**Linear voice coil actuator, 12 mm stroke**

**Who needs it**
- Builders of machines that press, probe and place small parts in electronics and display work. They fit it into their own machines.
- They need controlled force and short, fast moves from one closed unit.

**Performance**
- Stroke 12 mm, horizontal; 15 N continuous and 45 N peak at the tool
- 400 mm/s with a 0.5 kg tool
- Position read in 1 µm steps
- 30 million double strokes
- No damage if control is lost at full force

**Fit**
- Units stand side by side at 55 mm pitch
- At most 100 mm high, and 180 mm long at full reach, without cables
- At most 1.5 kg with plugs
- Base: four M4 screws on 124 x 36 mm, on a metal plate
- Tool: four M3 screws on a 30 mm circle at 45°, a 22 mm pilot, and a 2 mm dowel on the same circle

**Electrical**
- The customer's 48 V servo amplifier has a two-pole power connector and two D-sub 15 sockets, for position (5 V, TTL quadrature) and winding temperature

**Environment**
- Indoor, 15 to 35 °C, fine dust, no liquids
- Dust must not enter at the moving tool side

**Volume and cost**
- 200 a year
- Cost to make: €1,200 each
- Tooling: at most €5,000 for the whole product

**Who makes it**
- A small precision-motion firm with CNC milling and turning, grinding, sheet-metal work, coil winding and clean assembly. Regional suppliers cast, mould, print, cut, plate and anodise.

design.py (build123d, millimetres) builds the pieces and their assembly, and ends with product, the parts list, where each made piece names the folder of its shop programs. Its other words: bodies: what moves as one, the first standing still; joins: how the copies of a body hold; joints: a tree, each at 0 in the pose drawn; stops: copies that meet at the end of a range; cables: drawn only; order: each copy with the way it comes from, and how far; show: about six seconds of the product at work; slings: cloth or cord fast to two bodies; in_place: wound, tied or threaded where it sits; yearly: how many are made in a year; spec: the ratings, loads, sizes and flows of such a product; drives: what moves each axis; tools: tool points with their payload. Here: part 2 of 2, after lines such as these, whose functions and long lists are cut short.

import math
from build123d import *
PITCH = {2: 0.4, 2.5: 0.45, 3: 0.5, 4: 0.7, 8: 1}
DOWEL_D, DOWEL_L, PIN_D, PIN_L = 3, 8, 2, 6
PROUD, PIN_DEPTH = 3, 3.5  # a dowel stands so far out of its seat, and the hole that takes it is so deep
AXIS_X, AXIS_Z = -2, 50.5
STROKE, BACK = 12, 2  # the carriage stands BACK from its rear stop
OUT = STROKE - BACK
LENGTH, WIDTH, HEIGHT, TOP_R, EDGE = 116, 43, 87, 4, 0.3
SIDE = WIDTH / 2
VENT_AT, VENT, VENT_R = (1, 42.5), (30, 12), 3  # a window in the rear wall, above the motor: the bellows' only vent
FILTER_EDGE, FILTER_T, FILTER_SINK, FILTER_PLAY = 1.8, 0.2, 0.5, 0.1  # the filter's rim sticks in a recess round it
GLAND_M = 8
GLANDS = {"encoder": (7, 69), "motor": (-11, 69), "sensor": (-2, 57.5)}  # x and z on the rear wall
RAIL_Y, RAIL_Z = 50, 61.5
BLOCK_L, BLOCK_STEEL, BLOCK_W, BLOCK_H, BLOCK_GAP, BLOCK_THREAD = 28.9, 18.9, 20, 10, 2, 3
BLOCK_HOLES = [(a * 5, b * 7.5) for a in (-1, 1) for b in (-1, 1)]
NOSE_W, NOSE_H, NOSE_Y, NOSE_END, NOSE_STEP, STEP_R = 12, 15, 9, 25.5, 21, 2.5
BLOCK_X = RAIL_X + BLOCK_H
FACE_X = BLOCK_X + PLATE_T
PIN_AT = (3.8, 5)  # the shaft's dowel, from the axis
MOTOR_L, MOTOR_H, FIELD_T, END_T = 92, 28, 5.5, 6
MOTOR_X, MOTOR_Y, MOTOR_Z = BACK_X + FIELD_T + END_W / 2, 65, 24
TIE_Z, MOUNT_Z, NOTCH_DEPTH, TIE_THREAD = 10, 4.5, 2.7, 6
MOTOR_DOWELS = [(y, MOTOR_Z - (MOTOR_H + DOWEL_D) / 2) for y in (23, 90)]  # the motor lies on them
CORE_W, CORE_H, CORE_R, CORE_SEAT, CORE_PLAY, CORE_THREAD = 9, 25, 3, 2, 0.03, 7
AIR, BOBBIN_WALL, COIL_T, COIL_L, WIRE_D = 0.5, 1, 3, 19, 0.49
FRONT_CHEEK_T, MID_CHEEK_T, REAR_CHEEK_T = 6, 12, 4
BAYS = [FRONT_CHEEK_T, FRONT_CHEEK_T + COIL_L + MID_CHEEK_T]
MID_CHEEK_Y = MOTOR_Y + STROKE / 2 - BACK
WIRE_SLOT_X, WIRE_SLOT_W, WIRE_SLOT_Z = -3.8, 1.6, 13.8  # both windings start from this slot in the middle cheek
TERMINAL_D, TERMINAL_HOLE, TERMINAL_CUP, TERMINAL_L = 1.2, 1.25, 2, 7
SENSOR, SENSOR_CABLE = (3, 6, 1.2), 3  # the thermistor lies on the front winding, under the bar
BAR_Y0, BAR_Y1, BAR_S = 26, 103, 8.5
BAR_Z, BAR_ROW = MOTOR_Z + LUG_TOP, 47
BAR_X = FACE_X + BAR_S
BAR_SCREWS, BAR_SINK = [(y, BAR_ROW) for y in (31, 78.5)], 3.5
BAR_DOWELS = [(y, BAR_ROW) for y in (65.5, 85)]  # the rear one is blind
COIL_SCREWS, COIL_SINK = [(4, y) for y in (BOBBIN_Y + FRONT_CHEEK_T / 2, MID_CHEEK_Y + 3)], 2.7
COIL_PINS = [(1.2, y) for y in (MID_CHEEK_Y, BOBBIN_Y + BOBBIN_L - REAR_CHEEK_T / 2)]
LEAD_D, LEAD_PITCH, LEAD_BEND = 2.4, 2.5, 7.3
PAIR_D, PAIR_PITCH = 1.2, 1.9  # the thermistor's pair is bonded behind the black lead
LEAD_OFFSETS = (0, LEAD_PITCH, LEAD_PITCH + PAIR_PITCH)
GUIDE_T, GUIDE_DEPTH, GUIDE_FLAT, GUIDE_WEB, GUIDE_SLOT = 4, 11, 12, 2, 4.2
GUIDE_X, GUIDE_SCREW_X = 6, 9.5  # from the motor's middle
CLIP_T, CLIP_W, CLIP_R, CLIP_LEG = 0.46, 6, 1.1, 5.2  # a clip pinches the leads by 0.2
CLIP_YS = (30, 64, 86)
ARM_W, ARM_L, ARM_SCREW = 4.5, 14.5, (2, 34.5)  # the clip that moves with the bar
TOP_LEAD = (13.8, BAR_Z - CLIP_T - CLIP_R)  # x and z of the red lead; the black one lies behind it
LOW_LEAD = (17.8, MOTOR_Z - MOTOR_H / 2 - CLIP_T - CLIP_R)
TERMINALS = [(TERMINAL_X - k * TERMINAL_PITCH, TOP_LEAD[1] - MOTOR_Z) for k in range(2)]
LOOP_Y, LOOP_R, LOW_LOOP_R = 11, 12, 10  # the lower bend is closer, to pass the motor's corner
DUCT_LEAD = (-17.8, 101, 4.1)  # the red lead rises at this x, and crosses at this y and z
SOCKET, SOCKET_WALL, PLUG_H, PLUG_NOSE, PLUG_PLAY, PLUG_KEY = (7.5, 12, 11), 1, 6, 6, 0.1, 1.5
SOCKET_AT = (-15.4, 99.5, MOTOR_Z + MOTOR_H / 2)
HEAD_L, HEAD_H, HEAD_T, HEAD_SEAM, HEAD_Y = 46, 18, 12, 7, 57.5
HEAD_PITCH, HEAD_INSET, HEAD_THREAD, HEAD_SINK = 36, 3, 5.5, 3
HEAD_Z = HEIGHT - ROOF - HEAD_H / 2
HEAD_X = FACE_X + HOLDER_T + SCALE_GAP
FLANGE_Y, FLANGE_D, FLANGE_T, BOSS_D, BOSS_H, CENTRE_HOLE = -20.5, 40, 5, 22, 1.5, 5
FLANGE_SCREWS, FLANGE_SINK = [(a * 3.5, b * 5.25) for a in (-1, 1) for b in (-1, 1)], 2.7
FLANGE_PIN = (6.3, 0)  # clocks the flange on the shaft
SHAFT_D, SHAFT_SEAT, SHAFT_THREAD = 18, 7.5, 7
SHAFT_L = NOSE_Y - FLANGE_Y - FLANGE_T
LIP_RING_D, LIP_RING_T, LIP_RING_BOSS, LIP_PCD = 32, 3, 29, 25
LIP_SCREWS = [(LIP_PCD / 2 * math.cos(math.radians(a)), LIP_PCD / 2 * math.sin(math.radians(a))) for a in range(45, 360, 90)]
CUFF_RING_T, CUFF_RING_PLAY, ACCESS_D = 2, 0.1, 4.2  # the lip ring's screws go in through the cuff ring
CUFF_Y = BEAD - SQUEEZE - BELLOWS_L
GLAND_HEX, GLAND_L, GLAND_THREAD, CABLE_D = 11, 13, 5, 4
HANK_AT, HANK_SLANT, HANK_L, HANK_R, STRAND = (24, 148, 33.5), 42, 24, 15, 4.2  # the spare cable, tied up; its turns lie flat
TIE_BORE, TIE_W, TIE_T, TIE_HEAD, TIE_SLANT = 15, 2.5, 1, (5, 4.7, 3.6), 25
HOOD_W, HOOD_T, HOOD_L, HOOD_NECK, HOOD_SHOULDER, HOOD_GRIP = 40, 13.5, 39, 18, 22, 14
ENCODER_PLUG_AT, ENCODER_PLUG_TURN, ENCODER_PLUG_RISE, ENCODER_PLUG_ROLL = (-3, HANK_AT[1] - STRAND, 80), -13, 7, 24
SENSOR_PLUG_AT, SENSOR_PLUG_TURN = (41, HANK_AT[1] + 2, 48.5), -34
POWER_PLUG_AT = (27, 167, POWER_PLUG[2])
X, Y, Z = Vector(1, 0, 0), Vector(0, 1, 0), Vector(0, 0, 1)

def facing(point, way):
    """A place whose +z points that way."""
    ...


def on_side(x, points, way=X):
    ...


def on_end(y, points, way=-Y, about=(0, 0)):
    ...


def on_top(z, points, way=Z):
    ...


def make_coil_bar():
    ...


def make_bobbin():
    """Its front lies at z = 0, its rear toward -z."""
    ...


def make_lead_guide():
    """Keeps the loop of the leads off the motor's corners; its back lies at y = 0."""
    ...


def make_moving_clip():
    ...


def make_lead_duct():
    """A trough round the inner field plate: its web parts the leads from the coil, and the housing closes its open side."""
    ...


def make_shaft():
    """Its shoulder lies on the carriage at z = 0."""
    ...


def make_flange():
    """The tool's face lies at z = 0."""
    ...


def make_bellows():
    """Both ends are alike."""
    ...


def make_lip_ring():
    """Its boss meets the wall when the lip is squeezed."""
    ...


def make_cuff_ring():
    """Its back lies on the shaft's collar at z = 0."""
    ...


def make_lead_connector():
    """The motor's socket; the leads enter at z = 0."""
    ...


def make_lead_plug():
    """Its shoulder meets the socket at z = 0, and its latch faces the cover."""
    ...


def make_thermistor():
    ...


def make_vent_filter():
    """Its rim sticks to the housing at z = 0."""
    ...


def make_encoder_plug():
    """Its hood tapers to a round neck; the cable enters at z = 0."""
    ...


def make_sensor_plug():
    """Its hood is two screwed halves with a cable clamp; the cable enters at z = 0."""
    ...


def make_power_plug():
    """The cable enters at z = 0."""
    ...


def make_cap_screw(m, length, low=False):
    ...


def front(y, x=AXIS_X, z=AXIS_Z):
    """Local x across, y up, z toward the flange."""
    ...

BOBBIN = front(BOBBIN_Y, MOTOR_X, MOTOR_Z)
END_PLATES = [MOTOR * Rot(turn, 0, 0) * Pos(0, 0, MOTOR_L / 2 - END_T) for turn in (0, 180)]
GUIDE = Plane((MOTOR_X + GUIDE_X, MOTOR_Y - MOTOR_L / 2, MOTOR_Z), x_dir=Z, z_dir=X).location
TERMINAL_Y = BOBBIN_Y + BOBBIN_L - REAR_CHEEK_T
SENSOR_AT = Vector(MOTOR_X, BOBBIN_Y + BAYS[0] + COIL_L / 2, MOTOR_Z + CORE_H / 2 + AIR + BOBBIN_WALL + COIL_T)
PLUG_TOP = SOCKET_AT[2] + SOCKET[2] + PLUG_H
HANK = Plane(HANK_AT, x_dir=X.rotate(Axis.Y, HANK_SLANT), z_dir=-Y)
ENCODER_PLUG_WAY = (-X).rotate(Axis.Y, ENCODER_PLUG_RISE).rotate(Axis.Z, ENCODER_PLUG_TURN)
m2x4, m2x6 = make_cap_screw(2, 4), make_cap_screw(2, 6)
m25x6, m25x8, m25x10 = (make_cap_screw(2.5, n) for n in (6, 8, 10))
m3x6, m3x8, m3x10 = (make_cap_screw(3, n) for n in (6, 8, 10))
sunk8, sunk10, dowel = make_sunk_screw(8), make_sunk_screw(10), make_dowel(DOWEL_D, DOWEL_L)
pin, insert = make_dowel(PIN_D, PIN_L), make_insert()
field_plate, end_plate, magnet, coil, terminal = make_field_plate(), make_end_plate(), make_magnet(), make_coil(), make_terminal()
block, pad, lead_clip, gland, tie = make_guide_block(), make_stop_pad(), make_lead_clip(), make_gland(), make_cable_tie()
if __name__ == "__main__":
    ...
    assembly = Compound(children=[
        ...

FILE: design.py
        *[place * dowel for place in on_side(0.5 - SIDE, MOTOR_DOWELS) + on_side(FACE_X + PROUD, BAR_DOWELS, -X)],  # Dowel
        BOBBIN * make_bobbin(),  # Bobbin-1
        *[place * insert for place in on_top(BAR_Z, COIL_SCREWS)],  # Bobbin insert
        *[place * pin for place in on_top(BAR_Z - PROUD, COIL_PINS)],  # Bobbin dowel
        *[BOBBIN * Pos(0, 0, -bay) * coil for bay in BAYS],  # Coil
        *[front(TERMINAL_Y, MOTOR_X + x, MOTOR_Z + z) * terminal for x, z in TERMINALS],  # Terminal
        Location() * make_coil_bar(),  # Coil bar-1
        *[place * m25x10 for place in on_top(BAR_Z + BAR_S - COIL_SINK, COIL_SCREWS)],  # Bobbin screw
        *[place * m3x10 for place in on_side(BAR_X - BAR_SINK, BAR_SCREWS)],  # Bar screw
        Pos(TOP_LEAD[0], ARM_SCREW[1], TOP_LEAD[1]) * make_moving_clip(),  # Moving clip-1
        facing((*ARM_SCREW, BAR_Z - CLIP_T), -Z) * m2x4,  # Clip screw-1
        *[Pos(LOW_LEAD[0], y, LOW_LEAD[1]) * lead_clip for y in CLIP_YS],  # Lead clip
        GUIDE * make_lead_guide(),  # Lead guide-1
        *[END_PLATES[0] * Pos(GUIDE_SCREW_X, s * MOUNT_Z, END_T + GUIDE_WEB) * m2x6 for s in (-1, 1)],  # Guide screw
        Location() * make_lead_duct(),  # Lead duct-1
        Pos(SOCKET_AT) * make_lead_connector(),  # Lead connector-1
        Pos(SOCKET_AT) * Pos(0, 0, SOCKET[2]) * make_lead_plug(),  # Lead plug-1
        Pos(SENSOR_AT) * make_thermistor(),  # Thermistor-1
        front(NOSE_Y) * make_shaft(),  # Shaft-1
        front(NOSE_Y) * Pos(*PIN_AT, PROUD - PIN_L) * pin,  # Shaft dowel-1
        front(NOSE_Y) * Pos(*FLANGE_PIN, SHAFT_L + PROUD - PIN_L) * pin,  # Flange dowel-1
        front(NOSE_Y - SHAFT_SEAT) * make_cap_screw(4, 16),  # Shaft screw-1
        front(0) * make_bellows(),  # Bellows-1
        front(0) * make_lip_ring(),  # Lip ring-1
        *[front(-LIP_RING_T) * Pos(at) * m2x6 for at in LIP_SCREWS],  # Ring screw
        front(CUFF_Y + CUFF_RING_T) * make_cuff_ring(),  # Cuff ring-1
        front(FLANGE_Y) * make_flange(),  # Flange-1
        *[front(FLANGE_Y) * Pos(*at, BOSS_H - FLANGE_SINK) * m25x10 for at in FLANGE_SCREWS],  # Flange screw
        front(LENGTH - FILTER_SINK, *VENT_AT) * make_vent_filter(),  # Vent filter-1
        *[place * gland for place in on_end(LENGTH, GLANDS.values(), Y)],  # Cable gland
        Plane(ENCODER_PLUG_AT, x_dir=Y.rotate(Axis.Z, ENCODER_PLUG_TURN), z_dir=ENCODER_PLUG_WAY).location * Rot(0, 0, ENCODER_PLUG_ROLL) * make_encoder_plug(),  # Encoder plug-1
        Location(SENSOR_PLUG_AT, (0, 0, SENSOR_PLUG_TURN)) * make_sensor_plug(),  # Sensor plug-1
        Plane(POWER_PLUG_AT, x_dir=X, z_dir=-Z).location * make_power_plug(),  # Power plug-1
        Location(HANK_AT, (0, -TIE_SLANT, 0)) * Location((HANK_R + 1, 0, 0), (0, 0, -90)) * tie,  # Cable tie-1
        Plane(HANK.from_local_coords((-2, -HANK_R)), x_dir=Y, z_dir=HANK.x_dir).location * tie,  # Cable tie-2
    ])


def laid(body, corners, radius):
    """A cable's points and directions along straight runs with round bends."""
    corners = [Vector(c) for c in corners]
    ways = [(b - a).normalized() for a, b in zip(corners, corners[1:])]
    points = [(corners[0], ways[0])]
    for corner, before, after in zip(corners[1:], ways, ways[1:]):
        reach = radius * math.tan(math.radians(before.get_angle(after)) / 2)
        points += [(corner - before * reach, before), (corner + after * reach, after)]
    points.append((corners[-1], ways[-1]))
    kept = [p for p, last in zip(points, [None] + points) if last is None or (p[0] - last[0]).length > 0.5]
    return [[body, list(at), list(way)] for at, way in kept]


def moving_lead(k):
    """From a terminal or the thermistor, round the rolling loop and through the duct, to the motor's socket."""
    top, low, cross = TOP_LEAD[0] - LEAD_OFFSETS[k], LOW_LEAD[0] - LEAD_OFFSETS[k], DUCT_LEAD[1] - LEAD_OFFSETS[k]
    (rise, _, deep), high, slant = DUCT_LEAD, TOP_LEAD[1], math.sqrt(0.5)
    if k < len(TERMINALS):
        x, y, turn = MOTOR_X + TERMINALS[k][0], TERMINAL_Y - TERMINAL_L, LEAD_BEND
        start = [(x, y, high), (x, y - 8, high), (top, y - 20, high)]
    else:
        side_of, turn = SENSOR_AT + Vector(SENSOR[0] / 2, 0, SENSOR[2] / 2 + 0.1), LEAD_BEND - PAIR_PITCH
        start = [side_of, (top, side_of.Y, high)]
    return (laid("slider", [*start, (top, ARM_SCREW[1] - ARM_W / 2 - 0.75, high)], turn)
            + [["frame", [top, LOOP_Y + LOOP_R * (1 - slant), high - LOOP_R * (1 - slant)], [0, -slant, -slant]]]
            + laid("frame", [((top + low) / 2, LOOP_Y, MOTOR_Z + 1), ((top + low) / 2, LOOP_Y, LOW_LEAD[1] + LOW_LOOP_R)], turn)
            + laid("frame", [(low, LOOP_Y + LOW_LOOP_R, LOW_LEAD[1]), (low, CLIP_YS[-1] + CLIP_W / 2 + 1, LOW_LEAD[1]), (low - 1, cross, deep), (MOTOR_X, cross, deep)], turn)
            + laid("frame", [(MOTOR_X - 1, cross, deep), (rise, cross, deep), (rise, cross, SOCKET_AT[2])], LEAD_BEND))


def hank(layer, sense):
    """The corners of two turns of spare cable."""
    inner, outer = HANK_R - STRAND / 2, HANK_R + STRAND / 2
    corners = [(-20, -inner), (inner, -inner), (inner, inner), (-HANK_L - outer, inner), (-HANK_L - outer, -outer), (outer, -outer), (outer, outer)]
    return [HANK.from_local_coords((u, sense * v, -layer * STRAND)) for u, v in corners]


def leaving(name, layer):
    x, z = GLANDS[name]
    return [(x, LENGTH - GLAND_THREAD, z), (x, HANK_AT[1] + layer * STRAND, z)]


def on_winding(x, y):
    """A point on top of a winding's round shoulder; x is measured from the motor's middle."""
    radius = CORE_R + AIR + BOBBIN_WALL + COIL_T
    return Vector(MOTOR_X + x, y, MOTOR_Z + CORE_H / 2 - CORE_R + math.sqrt(radius ** 2 - (abs(x) - CORE_W / 2 + CORE_R) ** 2))


def coil_wires():
    """The starts of the two like-wound windings are joined on the slot's floor; the front winding ends on the black terminal, the rear one on the red."""
    x, (y0, y1), post = MOTOR_X + WIRE_SLOT_X, [MID_CHEEK_Y + s * MID_CHEEK_T / 2 for s in (-1, 1)], TERMINAL_Y - TERMINAL_L / 2
    floor, under_bar, over_leads = MOTOR_Z + WIRE_SLOT_Z + WIRE_D / 2, BAR_Z - 0.9, TOP_LEAD[1] + LEAD_D / 2 + 0.7
    red, black = (MOTOR_X + at[0] for at in TERMINALS)
    runs = [[(x, y0, floor), (x, y1, floor)],
            [on_winding(WIRE_SLOT_X, y0 - 3), (x, y0 - 1, under_bar), (x, y1 + 3, under_bar), (BAR_X, post - 3, under_bar), (black - TERMINAL_CUP / 2, post, TOP_LEAD[1])],
            [on_winding(BAR_X - MOTOR_X + 0.5, y1 + 1), (BAR_X + 1, y1 + 4, over_leads), (red, post - 3, over_leads), (red, post, TOP_LEAD[1] + TERMINAL_CUP / 2)]]
    return [{"d": WIRE_D, "finish": "copper", "through": laid("slider", run, 3.2 * WIRE_D)} for run in runs]


def copies(name, count, first=1):
    return [f"{name}-{k}" for k in range(first, first + count)]


def female(m, start, end):
    return {"male": False, "d": m, "pitch": PITCH[m], "from": list(start), "to": list(end)}


def male(m, length):
    return [{"male": True, "d": m, "pitch": PITCH[m], "from": [0, 0, 0], "to": [0, 0, -length]}]


def put(names, way, travel, **more):
    return {"put": [names] if isinstance(names, str) else names, "from": list(way), "travel": travel, **more}


def made(folder, material, finish):
    return {"folder": folder, "material": material, "finish": finish}


ALUMINIUM, STEEL = ("aluminium 6061-T6", "black anodised"), ("mild steel S235", "nickel")
RAIL_SET = {"bought": "profile rail and carriage miniature 9, standard, 85 long, two carriages, 1.86 kN", "material": "bearing steel", "finish": "ground steel"}
DSUB = {"bought": "D-sub 15 plug in a die-cast hood with locking screws", "material": "zinc", "finish": "nickel", "grams": 42}
BEND_R = 3.1 * CABLE_D
PAIR_Y = SOCKET_AT[1] - SOCKET[1] / 2 + 1.5


def screw(size):
    return {"bought": size, "finish": "blackened steel"}


product = {
    "name": "Linear voice coil actuator, 12 mm stroke",
    "yearly": 200,
    "pieces": {
        "Housing": made("housing", *ALUMINIUM),
        "Cover": made("cover", *ALUMINIUM),
        "Carriage": made("carriage", *ALUMINIUM),
        "Coil bar": made("coil_bar", *ALUMINIUM),
        "Scale holder": made("scale_holder", *ALUMINIUM),
        "Stop pad": made("stop_pad", "rubber NBR", "black rubber"),
        "Field plate": made("field_plate", *STEEL),
        "End plate": made("end_plate", *STEEL),
        "Core": made("core", *STEEL),
        "Bobbin": made("bobbin", "PPS-GF40", "#c98a1e plastic"),  # good for 200 C, like the class H wire on it
        "Lead duct": made("lead_duct", "PA12", "black plastic"),
        "Lead guide": made("lead_guide", "acetal (POM)", "black plastic"),
        "Lead clip": made("lead_clip", "stainless steel 304", "stainless steel"),
        "Moving clip": made("moving_clip", "stainless steel 304", "stainless steel"),
        "Shaft": made("shaft", *ALUMINIUM),
        "Flange": made("flange", *ALUMINIUM),
        "Bellows": made("bellows", "silicone", "black rubber"),
        "Lip ring": made("lip_ring", *ALUMINIUM),
        "Cuff ring": made("cuff_ring", *ALUMINIUM),
        "Rail": {**RAIL_SET, "grams": 32},
        "Guide block": {**RAIL_SET, "grams": 16, "threads": [female(3, (*at, BLOCK_H), (*at, BLOCK_H - BLOCK_THREAD)) for at in BLOCK_HOLES]},
        "Magnet": {"bought": "NdFeB block magnet N45UH 33 x 26 x 3, corners R2, magnetised through its thickness, north marked", "material": "neodymium", "finish": "nickel", "grams": 19.3},
        "Coil": {"bought": "self-bonding enamelled copper wire 0.425, grade 1B, class H, wound to a coil of 228 turns, anticlockwise from its start as seen from the flange, 2.25 ohm", "material": "copper", "finish": "copper", "grams": 24.5},
        "Terminal": {"bought": "turret solder terminal 2 x 7", "material": "brass", "finish": "tin", "grams": 0.2},
        "Encoder head": {"bought": "optical linear encoder scanning head LIDA 27, 5 V, TTL, 1 um", "material": "aluminium", "finish": "aluminium", "grams": 20,
                         "threads": [female(3, (s * HEAD_PITCH / 2, HEAD_H / 2, HEAD_T - HEAD_INSET), (s * HEAD_PITCH / 2, HEAD_H / 2 - HEAD_THREAD, HEAD_T - HEAD_INSET)) for s in (-1, 1)]},
        "Scale tape": {"bought": "self-adhesive steel scale tape 13 x 0.2, pitch 200 um, 38 long", "material": "stainless steel", "finish": "stainless steel", "grams": 0.8},
        "Bobbin insert": {"bought": "INSERT M2.5x4"},
        "Thermistor": {"bought": "flat winding thermistor NTC 100k in polyimide, to 200 C, with a flexing pair", "material": "epoxy", "finish": "#c98a1e plastic", "grams": 0.1},
        "Lead connector": {"bought": "four-pole wire-to-wire socket, pitch 2.5, 8 A, keyed", "material": "PA6", "finish": "white plastic", "grams": 1.2},
        "Lead plug": {"bought": "four-pole crimp plug, pitch 2.5, 8 A, keyed, with latch", "material": "PA6", "finish": "white plastic", "grams": 1},
        "Sealant": {"bought": "liquid silicone sealant, neutral cure", "material": "silicone", "finish": "#c8c4b0 rubber", "grams": 0.2},
        "Vent filter": {"bought": "filter of woven stainless cloth, 25 um mesh, 33.6 x 15.6, with a self-adhesive rim", "material": "stainless steel", "finish": "stainless steel", "grams": 0.2},
        "Cable gland": {"bought": "brass EMC cable gland M8 x 1, cable 3 to 5 mm", "material": "brass", "finish": "nickel", "grams": 7, "threads": male(GLAND_M, GLAND_THREAD)},
        "Encoder plug": DSUB,
        "Sensor plug": DSUB,
        "Power plug": {"bought": "two-pole crimp plug 9 A, keyed, with latch", "material": "PA6", "finish": "white plastic", "grams": 2},
        "Cable tie": {"bought": "nylon tie strap, 2.5 wide, drawn round the hank", "material": "PA6", "finish": "white plastic", "grams": 0.3},
        "Dowel": {"bought": "ISO2338 3x8"},
        "Plate dowel": {"bought": "ISO2338 3x8"},
        "Shaft dowel": {"bought": "ISO2338 2x6"},
        "Flange dowel": {"bought": "ISO2338 2x6"},
        "Bobbin dowel": {"bought": "ISO2338 2x6"},
        "Holder dowel": {"bought": "ISO2338 2x6"},
        "Cover screw": screw("ISO10642 M3x8"),
        "Core screw": screw("ISO10642 M3x10"),
        "Rail screw": screw("ISO4762 M3x8"),
        "Carriage screw": {**screw("low-head socket cap screw DIN 7984 M3x5, 08.8"), "material": "steel", "grams": 0.6, "threads": male(3, 5)},
        "Holder screw": screw("ISO4762 M2.5x6"),
        "Head screw": screw("ISO4762 M3x6"),
        "Plate screw": screw("ISO4762 M2.5x8"),
        "Motor screw": screw("ISO4762 M2.5x8"),
        "Bobbin screw": screw("ISO4762 M2.5x10"),
        "Bar screw": screw("ISO4762 M3x10"),
        "Clip screw": screw("ISO4762 M2x4"),
        "Guide screw": screw("ISO4762 M2x6"),
        "Ring screw": screw("ISO4762 M2x6"),
        "Shaft screw": screw("ISO4762 M4x16"),
        "Flange screw": screw("ISO4762 M2.5x10"),
    },
    "bodies": {
        "frame": ["Housing-1"],
        "slider": ["Carriage-1", *copies("Guide block", 2), *copies("Carriage screw", 8), *copies("Stop pad", 2), "Scale holder-1", "Scale tape-1", *copies("Holder screw", 2),
                   *copies("Holder dowel", 2), *copies("Dowel", 2, 3), "Bobbin-1", *copies("Bobbin insert", 2), *copies("Bobbin dowel", 2), *copies("Coil", 2), *copies("Terminal", 2),
                   "Thermistor-1", "Coil bar-1", *copies("Bobbin screw", 2), *copies("Bar screw", 2), "Moving clip-1", "Clip screw-1", "Shaft-1", "Shaft dowel-1", "Shaft screw-1",
                   "Cuff ring-1", "Flange-1", "Flange dowel-1", *copies("Flange screw", 4)],
    },
    "joins": [
        *[[f"Magnet-{k + 1}", f"Field plate-{k // 2 + 1}", "glue"] for k in range(4)],
        *[[f"Plate dowel-{k + 1}", f"End plate-{k // 2 + 1}", "press"] for k in range(4)],
        *[[name, "Bobbin-1", "glue"] for name in copies("Coil", 2) + copies("Terminal", 2)],
        *[[name, "Bobbin-1", "press"] for name in copies("Bobbin insert", 2)],
        *[[name, "Coil bar-1", "glue"] for name in copies("Bobbin dowel", 2)],
        *[[name, "Carriage-1", "glue"] for name in copies("Stop pad", 2) + copies("Holder dowel", 2)],
        *[[name, "Carriage-1", "press"] for name in copies("Dowel", 2, 3)],
        *[[name, "Field plate-1", "glue"] for name in copies("Lead clip", 3)],
        *[[name, "Housing-1", "press"] for name in copies("Dowel", 2)],
        ["Shaft dowel-1", "Carriage-1", "glue"], ["Flange dowel-1", "Shaft-1", "glue"],
        ["Scale tape-1", "Scale holder-1", "glue"], ["Thermistor-1", "Coil-1", "glue"], ["Sealant-1", "Housing-1", "glue"], ["Vent filter-1", "Housing-1", "glue"],
        ["Lead duct-1", "Field plate-2", "glue"], ["Lead connector-1", "Field plate-2", "glue"], ["Lead plug-1", "Lead connector-1", "snap"],
    ],
    "joints": [{"name": "stroke", "type": "slide", "on": "frame", "moves": "slider", "at": [BLOCK_X, RAIL_Y, RAIL_Z], "axis": [0, -1, 0], "range": [-BACK, OUT]}],
    "stops": [{"joint": "stroke", "at": OUT, "between": ["Stop pad-1", "Housing-1"]}, {"joint": "stroke", "at": -BACK, "between": ["Stop pad-2", "Housing-1"]}],
    "slings": [["Bellows-1", "frame", "slider"]],
    "drives": [{"joint": "stroke", "by": ["Magnet-1", "Coil-1"], "rated": 15.8, "peak": 46, "speed": 400, "brake": False}],  # all four magnets drive both coils
    "tools": [{"on": "Flange-1", "at": [AXIS_X, FLANGE_Y - BOSS_H, AXIS_Z], "payload_kg": 0.5}],
    # Motor rail: 48 V from the machine's servo amplifier, 1.75 A continuous, 5.5 A for a second (38 V with a hot coil at full speed);
    #   the amplifier limits the current and its I2t and is fused, and the emergency stop cuts its supply.
    #   Power plug (9 A), grey cable 2 x 0.5 mm2, lead plug and socket (8 A), red and black silicone leads 0.75 mm2, terminals, both coils in series.
    # Encoder rail: 5 V, 0.15 A from the amplifier; the encoder plug and its screened cable carry the supply, A, B and index.
    # Thermistor: 5 V, 0.5 mA from the amplifier's temperature input, by the sensor plug, its cable, two poles of the lead plug and the flexing pair;
    #   the cable's screen earths the housing at the gland. With the foot bolted to a metal base the continuous force warms the winding to 115 C,
    #   and the amplifier trips when the winding reaches 140 C
    "cables": [
        {"d": LEAD_D, "finish": "red plastic", "through": moving_lead(0)},
        {"d": LEAD_D, "finish": "black plastic", "through": moving_lead(1)},
        {"d": PAIR_D, "finish": "black plastic", "through": moving_lead(2)},
        *coil_wires(),
        {"d": CABLE_D, "finish": "dark grey rubber", "through": laid("frame", [
            (SOCKET_AT[0] + 1, SOCKET_AT[1] - 0.5, PLUG_TOP), (GLANDS["motor"][0], SOCKET_AT[1] - 0.5, GLANDS["motor"][1]), leaving("motor", 1)[1], *hank(1, -1)[:5],
            HANK.from_local_coords((-10, HANK_R + STRAND / 2, -STRAND)), (*POWER_PLUG_AT[:2], 36), POWER_PLUG_AT], BEND_R)},
        {"d": CABLE_D, "finish": "black rubber", "through": laid("frame", [
            (HEAD_X + HEAD_T / 2, HEAD_Y + HEAD_L / 2, HEAD_Z), (HEAD_X + HEAD_T / 2, 86, HEAD_Z), (GLANDS["encoder"][0], 104, GLANDS["encoder"][1]), *leaving("encoder", -1),
            *hank(-1, 1), *[Vector(ENCODER_PLUG_AT) + ENCODER_PLUG_WAY * run for run in (-7, 0, HOOD_GRIP)]], BEND_R)},
        {"d": PAIR_D, "finish": "black plastic", "through": laid("frame", [  # the sensor cable's pair, stripped of its jacket inside the gland
            *[(SOCKET_AT[0], PAIR_Y, PLUG_TOP + z) for z in (0, 6)], (GLANDS["sensor"][0], PAIR_Y, GLANDS["sensor"][1]), leaving("sensor", 0)[0]], 3.05 * PAIR_D)},
        {"d": SENSOR_CABLE, "finish": "black rubber", "through": laid("frame", [
            *leaving("sensor", 0), *hank(0, 1)[:-1], *[Vector(SENSOR_PLUG_AT) + Z * run for run in (-18.5, 0, HOOD_GRIP)]], BEND_R)},
    ],
    "order": [  # screws and glands go in with a medium thread locker, which also seals them
        {"put": ["Housing-1"]},
        put(copies("Dowel", 2), -X, 12),
        put(["Rail-1", *copies("Guide block", 2)], X, 45),
        put(copies("Rail screw", 2, 2), X, 45, aside={"Guide block-1": [0, -12.6, 0], "Guide block-2": [0, 7.6, 0]}),
        put("Rail screw-1", X, 45, aside={"Guide block-1": [0, 3, 0]}),
        put("Rail screw-4", X, 45, aside={"Guide block-1": [0, -2, 0], "Guide block-2": [0, -7.6, 0]}),
        {"group": "carriage", "steps": [{"put": ["Carriage-1"]}, put("Stop pad-1", -Y, 6), put("Stop pad-2", Y, 6), put(copies("Dowel", 2, 3), X, 15),
                                        put("Shaft dowel-1", -Y, 8)]},
        put("@carriage", X, 45),
        put(copies("Carriage screw", 8), X, 35),
        put(copies("Holder dowel", 2), X, 30),
        {"group": "scale", "steps": [{"put": ["Scale holder-1"]}, put("Scale tape-1", X, 5)]},
        put("@scale", X, 30),
        put(copies("Holder screw", 2), X, 30),
        {"group": "bar", "steps": [{"put": ["Coil bar-1"]}, put(copies("Bobbin dowel", 2), -Z, 8), put("Moving clip-1", -Z, 5), put("Clip screw-1", -Z, 8)]},
        {"group": "coil", "steps": [{"put": ["Bobbin-1"]}, put(copies("Bobbin insert", 2), Z, 6), {"put": copies("Coil", 2), "in_place": "wound"},
                                    put(copies("Terminal", 2), -Y, 6), put("Thermistor-1", Z, 5)]},
        {"group": "front end", "steps": [{"put": ["End plate-1"]}, put("Plate dowel-1", -X, 8), put("Plate dowel-2", X, 8)]},
        {"group": "rear end", "steps": [{"put": ["End plate-2"]}, put("Plate dowel-3", -X, 8), put("Plate dowel-4", X, 8)]},
        {"group": "outer poles", "steps": [{"put": ["Field plate-1"]}, put("Magnet-1", -X, 5), put("Magnet-2", -X, 5), put(copies("Lead clip", 3), -Z, 5)]},
        {"group": "inner poles", "steps": [{"put": ["Field plate-2"]}, put("Magnet-3", X, 5), put("Magnet-4", X, 5)]},
        {"group": "motor", "steps": [  # the field plates come down on jacking screws; the leads are dressed on the bench, so the motor goes in with none loose
            {"put": ["Core-1"]}, put("@rear end", Y, 8), put("Core screw-2", Y, 14), put("@coil", -Y, 85), put("@front end", -Y, 8), put("Core screw-1", -Y, 14),
            put("@inner poles", -X, 15), put(copies("Plate screw", 4, 5), -X, 14), put("@outer poles", X, 15), put(copies("Plate screw", 4), X, 14),
            put("Lead guide-1", -Y, 8), put(copies("Guide screw", 2), -Y, 14), put("@bar", Z, 12), put(copies("Bobbin screw", 2), Z, 16),
            put("Lead duct-1", -X, 30), put("Lead connector-1", Z, 8)]},
        put("@motor", X, 45),
        put(copies("Motor screw", 4), -X, 14),
        put(copies("Bar screw", 2), X, 30),
        {"put": ["Lead plug-1"], "path": [[0, 0, 10], [45, 0, 0]]},  # its cables slide in their glands until these are tightened
        put("Encoder head-1", X, 25),
        put(copies("Head screw", 2), Z, 12),
        {"group": "shaft", "steps": [{"put": ["Shaft-1"]}, put("Flange dowel-1", -Y, 8)]},
        put("@shaft", -Y, 16),
        put("Shaft screw-1", -Y, 35),
        {"group": "bellows", "steps": [  # each ring is pushed through its lip with the folds shut on the bench, and their holes in line
            {"put": ["Bellows-1"]}, put("Lip ring-1", Y, 5), put("Cuff ring-1", -Y, 5)]},
        put("@bellows", -Y, 22),
        put(copies("Ring screw", 4), -Y, 22),
        put("Flange-1", -Y, 8),
        put(copies("Flange screw", 4), -Y, 15),
        put("Vent filter-1", Y, 8),
        put(copies("Cable gland", 3), Y, 8),
        put("Encoder plug-1", Z, 20),  # the plugs are wired on once the cables are through the glands
        put("Sensor plug-1", Z, 20),
        put("Power plug-1", Y, 20),
        {"put": copies("Cable tie", 2), "in_place": "tied"},
        {"put": ["Sealant-1"], "in_place": "poured"},  # laid as a bead, and still wet when the cover goes on
        put("Cover-1", X, 8),
        put(copies("Cover screw", 4), X, 12),
    ],
    "show": [
        {"move": {"stroke": -BACK}, "seconds": 0.6}, {"move": {"stroke": OUT - 2}, "seconds": 0.6}, {"move": {"stroke": OUT}, "seconds": 1.2, "steady": True},
        {"move": {"stroke": -BACK}, "seconds": 0.8}, {"move": {"stroke": OUT}, "seconds": 0.6}, {"move": {"stroke": -BACK}, "seconds": 0.6},
        {"move": {"stroke": OUT}, "seconds": 0.6}, {"move": {"stroke": 0}, "seconds": 1},
    ],
    "spec": {
        "grams": 1290,
        "volts": 48, "watts": 19,  # with a hot coil
        "work": [{"drive": "stroke", "by": "motor", "out": "stroke", "travel": STROKE, "newtons": 15, "rated": 46}],
        "loads": [{"on": "Flange-1", "newtons": 45, "way": [0, 1, 0], "at": [AXIS_X, FLANGE_Y - BOSS_H, AXIS_Z]}],
        "mates": [["Flange-1", "PCD 30"]],
    },
}
